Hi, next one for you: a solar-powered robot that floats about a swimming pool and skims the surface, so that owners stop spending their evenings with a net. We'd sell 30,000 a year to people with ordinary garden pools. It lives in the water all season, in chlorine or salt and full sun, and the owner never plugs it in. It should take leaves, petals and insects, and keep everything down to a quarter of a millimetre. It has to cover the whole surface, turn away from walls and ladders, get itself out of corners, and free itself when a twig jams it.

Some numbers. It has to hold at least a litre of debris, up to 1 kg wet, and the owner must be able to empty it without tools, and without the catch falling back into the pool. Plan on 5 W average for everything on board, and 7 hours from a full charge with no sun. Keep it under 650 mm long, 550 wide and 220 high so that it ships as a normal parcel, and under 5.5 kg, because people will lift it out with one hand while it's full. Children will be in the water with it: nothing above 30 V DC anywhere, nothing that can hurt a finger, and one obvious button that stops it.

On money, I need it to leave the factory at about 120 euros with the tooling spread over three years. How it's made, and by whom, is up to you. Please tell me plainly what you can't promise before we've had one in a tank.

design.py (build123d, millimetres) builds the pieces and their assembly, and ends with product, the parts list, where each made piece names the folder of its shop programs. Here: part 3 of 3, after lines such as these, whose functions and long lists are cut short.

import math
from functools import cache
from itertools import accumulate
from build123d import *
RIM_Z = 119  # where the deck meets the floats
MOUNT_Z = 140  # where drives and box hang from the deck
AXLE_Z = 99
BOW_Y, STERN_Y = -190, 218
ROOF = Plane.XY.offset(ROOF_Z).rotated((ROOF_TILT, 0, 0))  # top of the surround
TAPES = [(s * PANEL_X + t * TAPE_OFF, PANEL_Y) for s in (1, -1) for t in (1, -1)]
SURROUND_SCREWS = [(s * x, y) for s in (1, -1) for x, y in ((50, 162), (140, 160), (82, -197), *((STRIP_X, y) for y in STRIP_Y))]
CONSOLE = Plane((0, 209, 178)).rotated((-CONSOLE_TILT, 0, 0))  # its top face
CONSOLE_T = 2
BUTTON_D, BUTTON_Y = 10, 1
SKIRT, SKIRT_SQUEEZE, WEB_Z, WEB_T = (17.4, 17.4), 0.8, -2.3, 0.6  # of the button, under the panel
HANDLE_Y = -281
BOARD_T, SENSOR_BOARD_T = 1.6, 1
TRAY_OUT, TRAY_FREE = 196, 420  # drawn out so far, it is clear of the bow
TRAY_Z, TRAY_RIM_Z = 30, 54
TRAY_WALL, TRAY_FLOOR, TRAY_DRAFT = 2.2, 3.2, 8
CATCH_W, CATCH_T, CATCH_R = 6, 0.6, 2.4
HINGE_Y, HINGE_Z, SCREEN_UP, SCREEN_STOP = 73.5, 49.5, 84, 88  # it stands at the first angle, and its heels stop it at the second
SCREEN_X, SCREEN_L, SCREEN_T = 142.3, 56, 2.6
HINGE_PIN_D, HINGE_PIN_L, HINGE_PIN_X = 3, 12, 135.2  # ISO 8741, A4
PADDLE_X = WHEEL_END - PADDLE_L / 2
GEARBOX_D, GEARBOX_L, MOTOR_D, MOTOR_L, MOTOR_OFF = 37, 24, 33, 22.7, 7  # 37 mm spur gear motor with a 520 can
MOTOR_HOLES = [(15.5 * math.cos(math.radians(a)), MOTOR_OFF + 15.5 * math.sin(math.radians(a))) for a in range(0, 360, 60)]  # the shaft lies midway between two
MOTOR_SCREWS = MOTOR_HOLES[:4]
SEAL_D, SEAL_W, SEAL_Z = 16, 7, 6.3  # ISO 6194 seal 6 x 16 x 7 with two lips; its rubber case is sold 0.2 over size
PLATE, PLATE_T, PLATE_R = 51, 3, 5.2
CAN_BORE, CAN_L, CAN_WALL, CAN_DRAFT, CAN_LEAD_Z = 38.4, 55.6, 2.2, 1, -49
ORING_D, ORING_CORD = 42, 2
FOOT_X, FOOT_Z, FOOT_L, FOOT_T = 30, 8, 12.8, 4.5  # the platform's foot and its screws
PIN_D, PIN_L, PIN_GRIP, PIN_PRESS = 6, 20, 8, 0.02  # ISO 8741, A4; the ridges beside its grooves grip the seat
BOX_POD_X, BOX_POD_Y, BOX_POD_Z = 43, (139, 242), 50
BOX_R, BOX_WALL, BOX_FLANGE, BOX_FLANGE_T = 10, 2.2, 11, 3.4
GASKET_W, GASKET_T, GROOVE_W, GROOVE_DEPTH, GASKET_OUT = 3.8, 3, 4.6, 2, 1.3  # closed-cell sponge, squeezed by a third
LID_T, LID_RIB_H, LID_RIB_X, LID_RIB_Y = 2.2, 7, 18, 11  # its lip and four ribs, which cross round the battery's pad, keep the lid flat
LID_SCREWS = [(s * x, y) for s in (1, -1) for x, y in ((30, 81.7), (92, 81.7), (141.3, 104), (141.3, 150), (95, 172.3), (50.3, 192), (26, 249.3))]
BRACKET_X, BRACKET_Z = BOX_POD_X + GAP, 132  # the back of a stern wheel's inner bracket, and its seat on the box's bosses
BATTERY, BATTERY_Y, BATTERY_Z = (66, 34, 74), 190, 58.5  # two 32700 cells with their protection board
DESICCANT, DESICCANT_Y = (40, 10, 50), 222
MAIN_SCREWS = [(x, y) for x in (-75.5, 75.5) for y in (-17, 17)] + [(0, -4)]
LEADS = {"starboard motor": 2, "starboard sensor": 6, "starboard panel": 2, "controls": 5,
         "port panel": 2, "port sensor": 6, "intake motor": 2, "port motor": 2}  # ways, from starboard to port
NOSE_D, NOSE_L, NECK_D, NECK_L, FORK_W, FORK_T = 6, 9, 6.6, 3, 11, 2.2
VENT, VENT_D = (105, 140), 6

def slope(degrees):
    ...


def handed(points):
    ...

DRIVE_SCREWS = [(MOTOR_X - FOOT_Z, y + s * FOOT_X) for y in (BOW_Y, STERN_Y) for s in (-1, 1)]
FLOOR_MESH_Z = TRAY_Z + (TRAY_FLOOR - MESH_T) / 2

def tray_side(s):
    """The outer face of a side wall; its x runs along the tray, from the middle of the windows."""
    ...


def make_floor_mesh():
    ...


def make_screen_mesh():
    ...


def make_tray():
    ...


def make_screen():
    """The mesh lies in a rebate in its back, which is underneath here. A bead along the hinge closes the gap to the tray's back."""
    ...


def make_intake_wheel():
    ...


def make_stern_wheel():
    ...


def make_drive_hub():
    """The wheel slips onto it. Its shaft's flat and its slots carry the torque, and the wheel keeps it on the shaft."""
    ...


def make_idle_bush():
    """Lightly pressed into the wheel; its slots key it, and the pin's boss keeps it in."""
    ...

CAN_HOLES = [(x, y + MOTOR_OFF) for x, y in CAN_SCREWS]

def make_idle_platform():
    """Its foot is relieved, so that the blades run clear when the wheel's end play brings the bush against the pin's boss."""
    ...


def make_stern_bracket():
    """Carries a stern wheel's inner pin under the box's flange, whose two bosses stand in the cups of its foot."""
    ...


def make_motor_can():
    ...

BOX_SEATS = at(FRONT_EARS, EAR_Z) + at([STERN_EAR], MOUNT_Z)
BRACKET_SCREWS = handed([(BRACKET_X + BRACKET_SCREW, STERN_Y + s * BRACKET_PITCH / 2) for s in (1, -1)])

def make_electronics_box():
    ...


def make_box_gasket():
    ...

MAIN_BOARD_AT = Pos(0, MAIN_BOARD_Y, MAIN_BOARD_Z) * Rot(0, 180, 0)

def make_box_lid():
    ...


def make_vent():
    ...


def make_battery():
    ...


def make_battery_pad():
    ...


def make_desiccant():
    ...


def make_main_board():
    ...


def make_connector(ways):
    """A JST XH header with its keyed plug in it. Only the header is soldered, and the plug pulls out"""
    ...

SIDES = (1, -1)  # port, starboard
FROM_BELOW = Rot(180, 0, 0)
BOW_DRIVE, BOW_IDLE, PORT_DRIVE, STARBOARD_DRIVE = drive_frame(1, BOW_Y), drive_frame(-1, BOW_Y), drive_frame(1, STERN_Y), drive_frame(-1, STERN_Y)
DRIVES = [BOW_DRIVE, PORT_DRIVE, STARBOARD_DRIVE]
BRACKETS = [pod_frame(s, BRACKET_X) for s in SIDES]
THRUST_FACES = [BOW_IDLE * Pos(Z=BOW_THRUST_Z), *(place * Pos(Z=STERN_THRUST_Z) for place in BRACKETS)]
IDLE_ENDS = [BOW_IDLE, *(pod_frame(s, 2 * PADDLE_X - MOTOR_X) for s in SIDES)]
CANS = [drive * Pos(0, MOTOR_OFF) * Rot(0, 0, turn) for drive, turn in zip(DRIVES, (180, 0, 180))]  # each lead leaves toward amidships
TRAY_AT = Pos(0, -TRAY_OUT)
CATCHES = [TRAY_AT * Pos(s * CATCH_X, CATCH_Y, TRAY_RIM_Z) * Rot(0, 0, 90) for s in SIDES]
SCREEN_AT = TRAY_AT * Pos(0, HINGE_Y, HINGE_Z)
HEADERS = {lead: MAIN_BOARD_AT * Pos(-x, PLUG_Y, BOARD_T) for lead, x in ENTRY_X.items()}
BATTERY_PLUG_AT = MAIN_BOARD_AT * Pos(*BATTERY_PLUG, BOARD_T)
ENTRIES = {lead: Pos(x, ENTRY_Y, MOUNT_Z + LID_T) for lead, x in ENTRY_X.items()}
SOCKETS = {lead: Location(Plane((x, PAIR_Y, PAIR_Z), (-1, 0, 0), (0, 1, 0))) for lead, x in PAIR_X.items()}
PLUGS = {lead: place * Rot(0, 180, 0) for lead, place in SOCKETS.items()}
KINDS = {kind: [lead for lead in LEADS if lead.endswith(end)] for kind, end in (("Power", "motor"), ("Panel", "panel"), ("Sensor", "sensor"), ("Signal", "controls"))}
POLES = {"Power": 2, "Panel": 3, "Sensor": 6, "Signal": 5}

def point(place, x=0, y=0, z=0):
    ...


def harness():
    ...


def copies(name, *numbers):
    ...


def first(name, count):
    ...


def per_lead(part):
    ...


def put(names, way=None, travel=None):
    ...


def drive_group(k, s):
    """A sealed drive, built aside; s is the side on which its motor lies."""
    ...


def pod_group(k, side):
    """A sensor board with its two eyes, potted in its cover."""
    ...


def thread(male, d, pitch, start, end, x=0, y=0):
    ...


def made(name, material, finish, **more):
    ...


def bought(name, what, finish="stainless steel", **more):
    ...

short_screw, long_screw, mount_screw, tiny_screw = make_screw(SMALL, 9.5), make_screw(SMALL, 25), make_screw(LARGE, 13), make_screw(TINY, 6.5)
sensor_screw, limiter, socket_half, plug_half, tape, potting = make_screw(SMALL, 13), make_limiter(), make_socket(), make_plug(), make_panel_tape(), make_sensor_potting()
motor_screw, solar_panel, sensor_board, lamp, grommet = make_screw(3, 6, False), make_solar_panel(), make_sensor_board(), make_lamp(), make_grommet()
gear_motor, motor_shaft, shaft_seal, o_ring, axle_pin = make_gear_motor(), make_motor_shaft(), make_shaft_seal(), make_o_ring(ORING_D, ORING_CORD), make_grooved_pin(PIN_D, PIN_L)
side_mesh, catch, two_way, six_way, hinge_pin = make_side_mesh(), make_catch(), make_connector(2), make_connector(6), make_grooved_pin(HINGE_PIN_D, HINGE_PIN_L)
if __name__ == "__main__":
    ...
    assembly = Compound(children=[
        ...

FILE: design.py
        *[place * motor_shaft for place in DRIVES],  # Motor shaft
        *[place * Pos(x, y, PLATE_T) * motor_screw for place in DRIVES for x, y in MOTOR_SCREWS],  # Motor screw
        *[place * Pos(Z=SEAL_Z) * shaft_seal for place in DRIVES],  # Shaft seal
        *[place * Pos(0, MOTOR_OFF, 0.39 * ORING_CORD) * o_ring for place in DRIVES],  # O-ring
        *[place * make_motor_can() for place in CANS],  # Motor can
        *[place * Pos(CAN_BORE / 2 + CAN_WALL + CAN_LEAD_Z * slope(CAN_DRAFT), 0, CAN_LEAD_Z) * Rot(0, 90, 0) * grommet for place in CANS],  # Motor grommet
        *[place * Pos(x, y, PLATE_T) * short_screw for place in DRIVES for x, y in CAN_HOLES],  # Can screw
        *[place * make_drive_hub() for place in DRIVES],  # Drive hub
        BOW_IDLE * make_idle_platform(),  # Idle platform-1
        *[place * make_stern_bracket() for place in BRACKETS],  # Stern bracket
        *[Pos(x, y, BRACKET_Z - PLATE_T) * FROM_BELOW * short_screw for x, y in BRACKET_SCREWS],  # Bracket screw
        *[place * Pos(Z=-PIN_GRIP) * axle_pin for place in THRUST_FACES],  # Axle pin
        *[place * make_idle_bush() for place in IDLE_ENDS],  # Idle bush
        Pos(0, BOW_Y, AXLE_Z) * make_intake_wheel(),  # Intake wheel-1
        *[Pos(s * PADDLE_X, STERN_Y, AXLE_Z) * make_stern_wheel() for s in SIDES],  # Stern wheel
        *[Pos(x, y, MOUNT_Z - FOOT_T) * FROM_BELOW * mount_screw for x, y in handed(DRIVE_SCREWS)],  # Platform screw
        Location() * make_electronics_box(),  # Electronics box-1
        Pos(Z=MOUNT_Z - GROOVE_DEPTH) * make_box_gasket(),  # Box gasket-1
        Location() * make_box_lid(),  # Box lid-1
        *[Pos(x, y, MOUNT_Z + LID_T) * short_screw for x, y in LID_SCREWS],  # Lid screw
        *[Pos(x, y, z - BOX_FLANGE_T) * FROM_BELOW * mount_screw for x, y, z in BOX_SEATS],  # Box screw
        *[place * grommet for place in ENTRIES.values()],  # Lid grommet
        *[SOCKETS[lead] * socket_half for lead in KINDS["Power"]],  # Power socket
        *[PLUGS[lead] * plug_half for lead in KINDS["Power"]],  # Power plug
        *[SOCKETS[lead] * socket_half for lead in KINDS["Panel"]],  # Panel socket
        *[PLUGS[lead] * plug_half for lead in KINDS["Panel"]],  # Panel plug
        *[SOCKETS[lead] * socket_half for lead in KINDS["Sensor"]],  # Sensor socket
        *[PLUGS[lead] * plug_half for lead in KINDS["Sensor"]],  # Sensor plug
        *[SOCKETS[lead] * socket_half for lead in KINDS["Signal"]],  # Signal socket
        *[PLUGS[lead] * plug_half for lead in KINDS["Signal"]],  # Signal plug
        Pos(*VENT, MOUNT_Z + LID_T) * make_vent(),  # Vent-1
        Pos(0, BATTERY_Y, BATTERY_Z) * make_battery(),  # Battery-1
        Pos(0, BATTERY_Y, BATTERY_Z + BATTERY[2]) * make_battery_pad(),  # Battery pad-1
        Pos(0, DESICCANT_Y, BOX_POD_Z + BOX_WALL) * make_desiccant(),  # Desiccant-1
        MAIN_BOARD_AT * make_main_board(),  # Main board-1
        *[MAIN_BOARD_AT * Pos(x, y, BOARD_T) * short_screw for x, y in MAIN_SCREWS],  # Board screw
        *[HEADERS[lead] * two_way for lead in KINDS["Power"] + KINDS["Panel"]],  # Power connector
        *[HEADERS[lead] * six_way for lead in KINDS["Sensor"]],  # Sensor connector
        HEADERS["controls"] * make_connector(5),  # Signal connector-1
        BATTERY_PLUG_AT * make_connector(3),  # Battery connector-1
        TRAY_AT * make_tray(),  # Tray-1
        TRAY_AT * Pos(Z=FLOOR_MESH_Z) * make_floor_mesh(),  # Floor mesh-1
        *[TRAY_AT * Location(tray_side(s)) * side_mesh for s in SIDES],  # Side mesh
        SCREEN_AT * make_screen(),  # Screen-1
        SCREEN_AT * Pos(Z=-SCREEN_T / 2) * make_screen_mesh(),  # Screen mesh-1
        *[SCREEN_AT * Pos(s * HINGE_PIN_X) * Rot(0, 90 * s, 0) * hinge_pin for s in SIDES],  # Hinge pin
        *[place * catch for place in CATCHES],  # Catch
        *[place * Pos(Z=CATCH_T) * tiny_screw for place in CATCHES],  # Catch screw
    ])

    WHITE, NAVY, BLUE, BLACK, GREY = "#f2f2f0 plastic", "#1c2456 plastic", "#2ba3e0 plastic", "#151516 plastic", "#9a9b99 plastic"
    MOTOR = "gear motor 37 mm with 520 can, 6 V, 100 rpm, 0.2 N m, stainless D shaft 6 x 27"
    ABOVE, BELOW = (0, 0, 1), (0, 0, -1)
    WHEELS = {"intake": ("Intake wheel-1", 0, BOW_Y), "port paddle": ("Stern wheel-1", PADDLE_X, STERN_Y), "starboard paddle": ("Stern wheel-2", -PADDLE_X, STERN_Y)}
    BUMPERS = [f"{side} {end} bumper" for side in ("Port", "Starboard") for end in ("bow", "stern")]
    CONNECTORS = [*first("Power connector", 5), *first("Sensor connector", 2), "Signal connector-1", "Battery connector-1"]
    KEY = SKIRT[0] / 2 - 2.1  # the button's cap with its web
    pieces = [
        made("Deck", "ASA", WHITE), made("Surround", "ASA", BLACK), made("Handle", "ASA", BLUE), made("Control panel", "PC", "#4b9fd5 plastic"),
        made("Button", "silicone", "#303032 rubber"), made("Electronics box", "ASA", NAVY), made("Box lid", "ASA", NAVY),
        made("Box gasket", "foam", "black foam"), made("Battery pad", "foam", "dark grey foam"),  # both are EPDM sponge, and the floats rigid polyurethane
        *(made(f"{side} hull", "ASA", NAVY) | made(f"{side} foam", "foam", "white foam") | made(f"{side} sensor cover", "PC", "#55555a plastic") for side in ("Port", "Starboard")),
        *(made(name, "TPU", GREY) for name in BUMPERS),
        made("Motor platform", "PP-GF30", BLACK), made("Idle platform", "PP-GF30", BLACK), made("Stern bracket", "PP-GF30", NAVY), made("Motor can", "ABS", BLACK),
        made("Drive hub", "acetal (POM)", BLACK), made("Idle bush", "acetal (POM)", BLACK), made("Intake wheel", "PP", BLUE), made("Stern wheel", "PP", BLUE),
        made("Tray", "PP", BLACK), made("Screen", "PP", BLACK), made("Floor mesh", "PP", "#aeb1b8 plastic"), made("Side mesh", "PP", "#55575c plastic"), made("Screen mesh", "PP", "#55575c plastic"),
        made("Catch", "stainless spring steel 301", "stainless steel", flexible=True),
        *(made(f"{name} board", "FR4", "green") for name in ("Main", "Control", "Sensor")),
        bought("Solar panel", "solar panel 9 V 7 W, 344 x 139 x 2, ETFE laminate with potted lead", "#3b3c48 plastic", material="glass", grams=200),
        bought("Panel tape", "double-sided acrylic foam tape 12 x 1, cut to 320", "grey foam", material="foam", grams=2.7),
        bought("Battery", "LiFePO4 battery pack 6.4 V 6 Ah, 2 x 32700, with protection board and thermistor", "#1f6fc4 plastic", grams=300),
        bought("Gear motor", MOTOR, "zinc steel", material="steel", grams=140,
               threads=[thread(False, 3, 0.5, 0, -4, x, y) for x, y in MOTOR_HOLES]),
        bought("Motor shaft", MOTOR, material="stainless steel", grams=7),
        bought("Shaft seal", "rotary shaft seal 6 x 16 x 7, type AS with two lips, FKM, stainless spring, packed with silicone grease", "black rubber", material="rubber FKM", grams=2.7),
        bought("O-ring", "ORING 42x2", "black rubber", material="rubber FKM"),
        bought("Axle pin", "grooved pin ISO 8741, 6 x 20, A4", material="stainless steel 316", grams=4.4),
        bought("Hinge pin", "grooved pin ISO 8741, 3 x 12, A4", material="stainless steel 316", grams=0.7),
        bought("Limiter", "flanged compression limiter 3.2 x 4.2 x 14.5, A4", material="stainless steel 316", grams=0.8),
        *(bought(f"{name} grommet", "sealing grommet for a 6 mm hole, moulded onto the lead", "black rubber", material="rubber EPDM", grams=0.3) for name in ("Motor", "Lid")),
        *(bought(f"{kind} {half}", f"keyed push-on inline {half}, {poles} poles, 3 A, IP67, moulded onto the lead", "black rubber", material="TPU", grams=3)
          for kind, poles in POLES.items() for half in ("socket", "plug")),
        bought("Vent", "snap-in ePTFE membrane vent, 6 mm, IP68", "black plastic", material="PA6", grams=0.6),
        bought("Control potting", "polyurethane potting resin, 5 ml", "black plastic", material="resin", grams=6),
        *(bought(f"{side} potting", "black polyurethane potting resin, 1.3 ml", "black plastic", material="resin", grams=1.6) for side in ("Port", "Starboard")),
        bought("Desiccant", "silica gel sachet 10 g", "white", material="fabric", grams=10),
        bought("Emitter", "infrared LED 3 mm TSAL4400, 940 nm, 1.35 V 100 mA, with bent leads", "dark blue plastic", grams=0.2),
        bought("Emitter sleeve", "black silicone sleeving 3 x 0.7, cut to 4.6", "black rubber", material="silicone", grams=0.05),
        bought("Receiver", "infrared receiver module TSSP58038, 38 kHz, with daylight filter, 3.3 V 1 mA", "black plastic", grams=0.3),
        bought("Charge LED", "LED 3 mm red and green, two leads, 2 V 5 mA, on a spacer", "clear", grams=0.2), bought("Power LED", "LED 3 mm green, 2 V 5 mA, on a spacer", "clear", grams=0.2),
        *(bought(f"{name} connector", f"JST XH {ways}-way header with keyed plug, 3 A", "white plastic", material="PA6", grams=0.3 * ways) for name, ways in (("Power", 2), ("Battery", 3), ("Signal", 5), ("Sensor", 6))),
        *(bought(f"{name} screw", "TAPPING 2.9x9.5", material="stainless steel 316") for name in ("Surround", "Hull", "Can", "Bracket", "Lid", "Board")),
        *(bought(f"{name} screw", "TAPPING 4.2x13", material="stainless steel 316") for name in ("Handle", "Platform", "Box")),
        *(bought(f"{name} screw", "TAPPING 2.2x6.5", material="stainless steel 316") for name in ("Control", "Catch")),
        bought("Sensor screw", "TAPPING 2.9x13", material="stainless steel 316"), bought("Bumper screw", "TAPPING 2.9x25", material="stainless steel 316"),
        bought("Motor screw", "pan head sealing screw M3 x 6, A4, with O-ring under the head and locking patch", material="stainless steel 316", grams=0.8,
               threads=[thread(True, 3, 0.5, 0, -6)]),
    ]
    product = {
        "name": "Solar robotic pool skimmer",
        "yearly": 30000,
        "pieces": {name: entry for piece in pieces for name, entry in piece.items()},
        "bodies": {"frame": [],
                   **{name: [wheel, f"Motor shaft-{k}", f"Drive hub-{k}", f"Idle bush-{k}"] for k, (name, (wheel, _, _)) in enumerate(WHEELS.items(), 1)},
                   "tray": ["Tray-1", "Floor mesh-1", *first("Side mesh", 2), *first("Catch", 2), *first("Catch screw", 2)],
                   "screen": ["Screen-1", "Screen mesh-1", *first("Hinge pin", 2)]},
        "joins": [
            *([f"Panel tape-{k}", other, "glue"] for k in range(1, 5) for other in ("Deck-1", f"Solar panel-{(k + 1) // 2}")), ["Control panel-1", "Deck-1", "glue"],
            *(["Control potting-1", other, "glue"] for other in ("Control panel-1", "Control board-1")),
            *([f"{side} potting-1", other, "glue"] for k, side in enumerate(("Port", "Starboard"), 1) for other in (f"{side} sensor cover-1", f"Sensor board-{k}")),
            *([name, other, how] for name in ("Charge LED-1", "Power LED-1") for other, how in (("Control board-1", "solder"), ("Control panel-1", "glue"))),
            *(join for k in range(1, 5) for join in (
                *([f"{name}-{k}", f"Sensor board-{(k + 1) // 2}", "solder"] for name in ("Emitter", "Receiver")), [f"Emitter sleeve-{k}", f"Emitter-{k}", "press"])),
            *([name, "Main board-1", "solder"] for name in CONNECTORS), *([name, "Box lid-1", "snap"] for name in first("Lid grommet", len(LEADS))),
            *(join for half, plug in zip(per_lead("socket"), per_lead("plug")) for join in ([half, "Deck-1", "clamp"], [plug, half, "press"])),
            *([f"{side} foam-1", f"{side} hull-1", "glue"] for side in ("Port", "Starboard")),
            *(join for k, (wheel, _, _) in enumerate(WHEELS.values(), 1) for join in (
                [f"Shaft seal-{k}", f"Motor platform-{k}", "press"], [f"Motor grommet-{k}", f"Motor can-{k}", "snap"], [f"Drive hub-{k}", f"Motor shaft-{k}", "press"],
                [f"Idle bush-{k}", wheel, "press"], [f"Axle pin-{k}", "Idle platform-1" if k == 1 else f"Stern bracket-{k - 1}", "press"])),
            ["Vent-1", "Box lid-1", "snap"], ["Battery pad-1", "Battery-1", "glue"], ["Desiccant-1", "Electronics box-1", "glue"],
            ["Tray-1", "Floor mesh-1", "overmould"], *([mesh, "Tray-1", "weld"] for mesh in first("Side mesh", 2)),
            ["Screen mesh-1", "Screen-1", "weld"], *([pin, "Screen-1", "press"] for pin in first("Hinge pin", 2))],
        "joints": [
            *({"name": name, "type": "hinge", "on": "frame", "moves": name, "at": [x, y, AXLE_Z], "axis": [1, 0, 0]} for name, (_, x, y) in WHEELS.items()),
            {"name": "tray", "type": "slide", "on": "frame", "moves": "tray", "at": [0, 0, TRAY_RIM_Z], "axis": [0, -1, 0],
             "range": [-TRAY_OUT, TRAY_FREE - TRAY_OUT], "comes_out": True},
            {"name": "screen", "type": "hinge", "on": "tray", "moves": "screen", "at": list(SCREEN_AT.position), "axis": [1, 0, 0], "range": [0, SCREEN_STOP]}],
        "stops": [{"joint": "tray", "at": -TRAY_OUT, "between": ["Tray-1", "Port hull-1"]},
                  *({"joint": "screen", "at": end, "between": ["Screen-1", "Tray-1"]} for end in (0, SCREEN_STOP))],
        "followers": [{"joint": "screen", "between": ["Screen-1", "Port hull-1"], "toward": -1}],  # its weight keeps it on ramp and jamb
        "limbs": [{"name": "button", "of": "Button-1", "box": [[-KEY, -KEY, -2 * CONSOLE_T], [KEY, KEY, CONSOLE_T]],
                   "at": list(point(Location(CONSOLE), 0, BUTTON_Y + KEY, WEB_Z - WEB_T / 2)), "axis": [1, 0, 0], "range": [0, 11]}],
        "bends": [["Catch-1", "Port hull-1"], ["Catch-2", "Starboard hull-1"]],
        # The controller limits each motor to 1 A, which is 0.3 N m at the wheel.
        "drives": [{"joint": name, "by": [f"Gear motor-{k}", f"Motor shaft-{k}"], "rated": 0.2, "peak": 0.3, "speed": 600, "brake": False} for k, name in enumerate(WHEELS, 1)],
        "tools": [{"on": "Tray-1", "at": [0, -40 - TRAY_OUT, TRAY_Z + TRAY_FLOOR], "payload_kg": 1}],
        # Rails:  PV    18 V, 0.8 A: both panels in series, each through its own lead, and a Schottky diode to the LT3652 charger (7.2 V, 1.5 A).
        #         VBAT  6.4 V, 3 A at most: the pack, through its own three wires (plus, minus, thermistor) and a slow 3 A fuse, to the three bridges.
        #         3V3   0.2 A at most: a regulator on VBAT, for the controller, the control panel and the sensor pods, whose emitters are pulsed one pod at a time.
        # Motors: intake, port and starboard each have a bridge of four MOSFETs (4 A), a shunt that shows a jam, and a two-core lead. They have no brakes or encoders.
        # Inputs: each pod has a six-core lead (ground, supply, first receiver, running light, 38 kHz bursts, second receiver); the control panel has five cores
        #         (button, ground, power lamp, both ends of the charge lamp). These leads run pin to pin. At the button the controller opens all bridges, which cuts the drives.
        # Each of the eight leads ends in a keyed push-on plug. From its socket a tail runs through a grommet in the lid to the main board;
        # the tail's crimped contacts pass the lid's hole before their housing is fitted.
        "cables": harness(),
        "order": [
            put("Deck-1"), put(first("Panel tape", len(TAPES)), ROOF.z_dir, 30), put(first("Solar panel", 2), ROOF.z_dir, 30),
            put("Surround-1", ROOF.z_dir, 30), put(first("Surround screw", len(SURROUND_SCREWS)), -ROOF.z_dir, 20),
            {"group": "controls", "steps": [put("Control board-1"), put(["Charge LED-1", "Power LED-1"], CONSOLE.z_dir, 10)]},
            {"group": "console", "steps": [put("Control panel-1"), put("Button-1", -CONSOLE.z_dir, 20), put("@controls", -CONSOLE.z_dir, 20),
                                           put(first("Control screw", 2), -CONSOLE.z_dir, 15), {"put": ["Control potting-1"], "in_place": "poured"}]},
            put("@console", ABOVE, 30),
            *pod_group(1, "Port"), *pod_group(2, "Starboard"), put(first("Sensor screw", 2), ABOVE, 30),
            put("Handle-1", BELOW, 40), put(first("Handle screw", 4), BELOW, 20),
            {"group": "main board", "steps": [put("Main board-1"), put(CONNECTORS, BELOW, 15)]},
            {"group": "lid", "steps": [put("Box lid-1"), put([*first("Lid grommet", len(LEADS)), "Vent-1"], ABOVE, 10),
                                       put("@main board", BELOW, 20), put(first("Board screw", len(MAIN_SCREWS)), BELOW, 20)]},
            {"group": "box", "steps": [put("Electronics box-1"), put(["Battery-1", "Desiccant-1", "Box gasket-1"], ABOVE, 95), put("Battery pad-1", ABOVE, 10),
                                       put("@lid", ABOVE, 40), put(first("Lid screw", len(LID_SCREWS)), ABOVE, 15)]},
            put("@box", BELOW, 90), put(first("Box screw", 3), BELOW, 100), put(per_lead("socket"), BELOW, 50),
            *drive_group(1, 1), *drive_group(2, 1), *drive_group(3, -1),
            {"group": "idle end", "steps": [put("Idle platform-1"), put("Axle pin-1", (1, 0, 0), 20)]},
            {"group": "bow unit", "steps": [put("Intake wheel-1"), put("Idle bush-1", (-1, 0, 0), 25), put("@drive 1", (1, 0, 0), 25), put("@idle end", (-1, 0, 0), 25)]},
            put("@bow unit", BELOW, 90), put(copies("Platform screw", 1, 2, 5, 6), BELOW, 100),
            *(step for k, s in enumerate(SIDES, 1) for step in (
                {"group": f"bracket {k}", "steps": [put(f"Stern bracket-{k}"), put(f"Axle pin-{k + 1}", (s, 0, 0), 20)]},
                {"group": f"paddle {k}", "steps": [put(f"Stern wheel-{k}"), put(f"Idle bush-{k + 1}", (-s, 0, 0), 25), put(f"@drive {k + 1}", (s, 0, 0), 25), put(f"@bracket {k}", (-s, 0, 0), 25)]},
                put(f"@paddle {k}", BELOW, 100), put(copies("Platform screw", 4 * k - 1, 4 * k) + copies("Bracket screw", 2 * k - 1, 2 * k), BELOW, 100))),
            {"put": per_lead("plug"), "path": [[0, -NOSE_L - 3, 0], [0, 0, -50]]},
            *(step for side in ("Port", "Starboard") for step in (
                {"group": f"{side} float", "steps": [put(f"{side} hull-1"), put(f"{side} foam-1", ABOVE, 125)]}, put(f"@{side} float", BELOW, 80))),
            put(first("Hull screw", 12), BELOW, 125), put([f"{name}-1" for name in BUMPERS], BELOW, 125), put(first("Limiter", 8), BELOW, 125), put(first("Bumper screw", 8), BELOW, 130),
            # The tray is moulded round the floor's mesh, not laid on it
            {"group": "screen", "steps": [put("Screen-1"), put("Screen mesh-1", BELOW, 10)]},
            {"group": "tray", "steps": [put("Floor mesh-1"), put("Tray-1", ABOVE, 10), put("Side mesh-1", (1, 0, 0), 15), put("Side mesh-2", (-1, 0, 0), 15),
                                        put("@screen", ABOVE, 20), put("Hinge pin-1", (1, 0, 0), 22), put("Hinge pin-2", (-1, 0, 0), 22),
                                        put(first("Catch", 2), ABOVE, 10), put(first("Catch screw", 2), ABOVE, 15)]},
            put("@tray", (0, -1, 0), TRAY_FREE - TRAY_OUT)],
        "show": [{"move": {"tray": -TRAY_OUT}, "seconds": 0.8}, {"move": {"button": 11}, "seconds": 0.1}, {"move": {"button": 0}, "seconds": 0.1},
                 {"move": {"intake": 720, "port paddle": 1080, "starboard paddle": 1080}, "seconds": 2, "steady": True},
                 {"move": {"intake": 1260, "port paddle": 1890, "starboard paddle": 270}, "seconds": 1.5, "steady": True},
                 {"move": {"intake": 1620, "port paddle": 2430, "starboard paddle": 810}, "seconds": 1, "steady": True},
                 {"move": {"tray": 0}, "seconds": 1}],
        "carries": [{"on": ["Tray-1"], "newtons": 10}],
        "spec": {"grams": 4500,
                 "volts": 6.4, "watts": 5, "run_hours": 7,
                 "loads": [{"on": "Handle-1", "newtons": 60, "way": [0, -1, 0], "at": [0, HANDLE_Y + 15, RIM_Z + 12]}]},  # it hangs by its handle with a full tray
    }
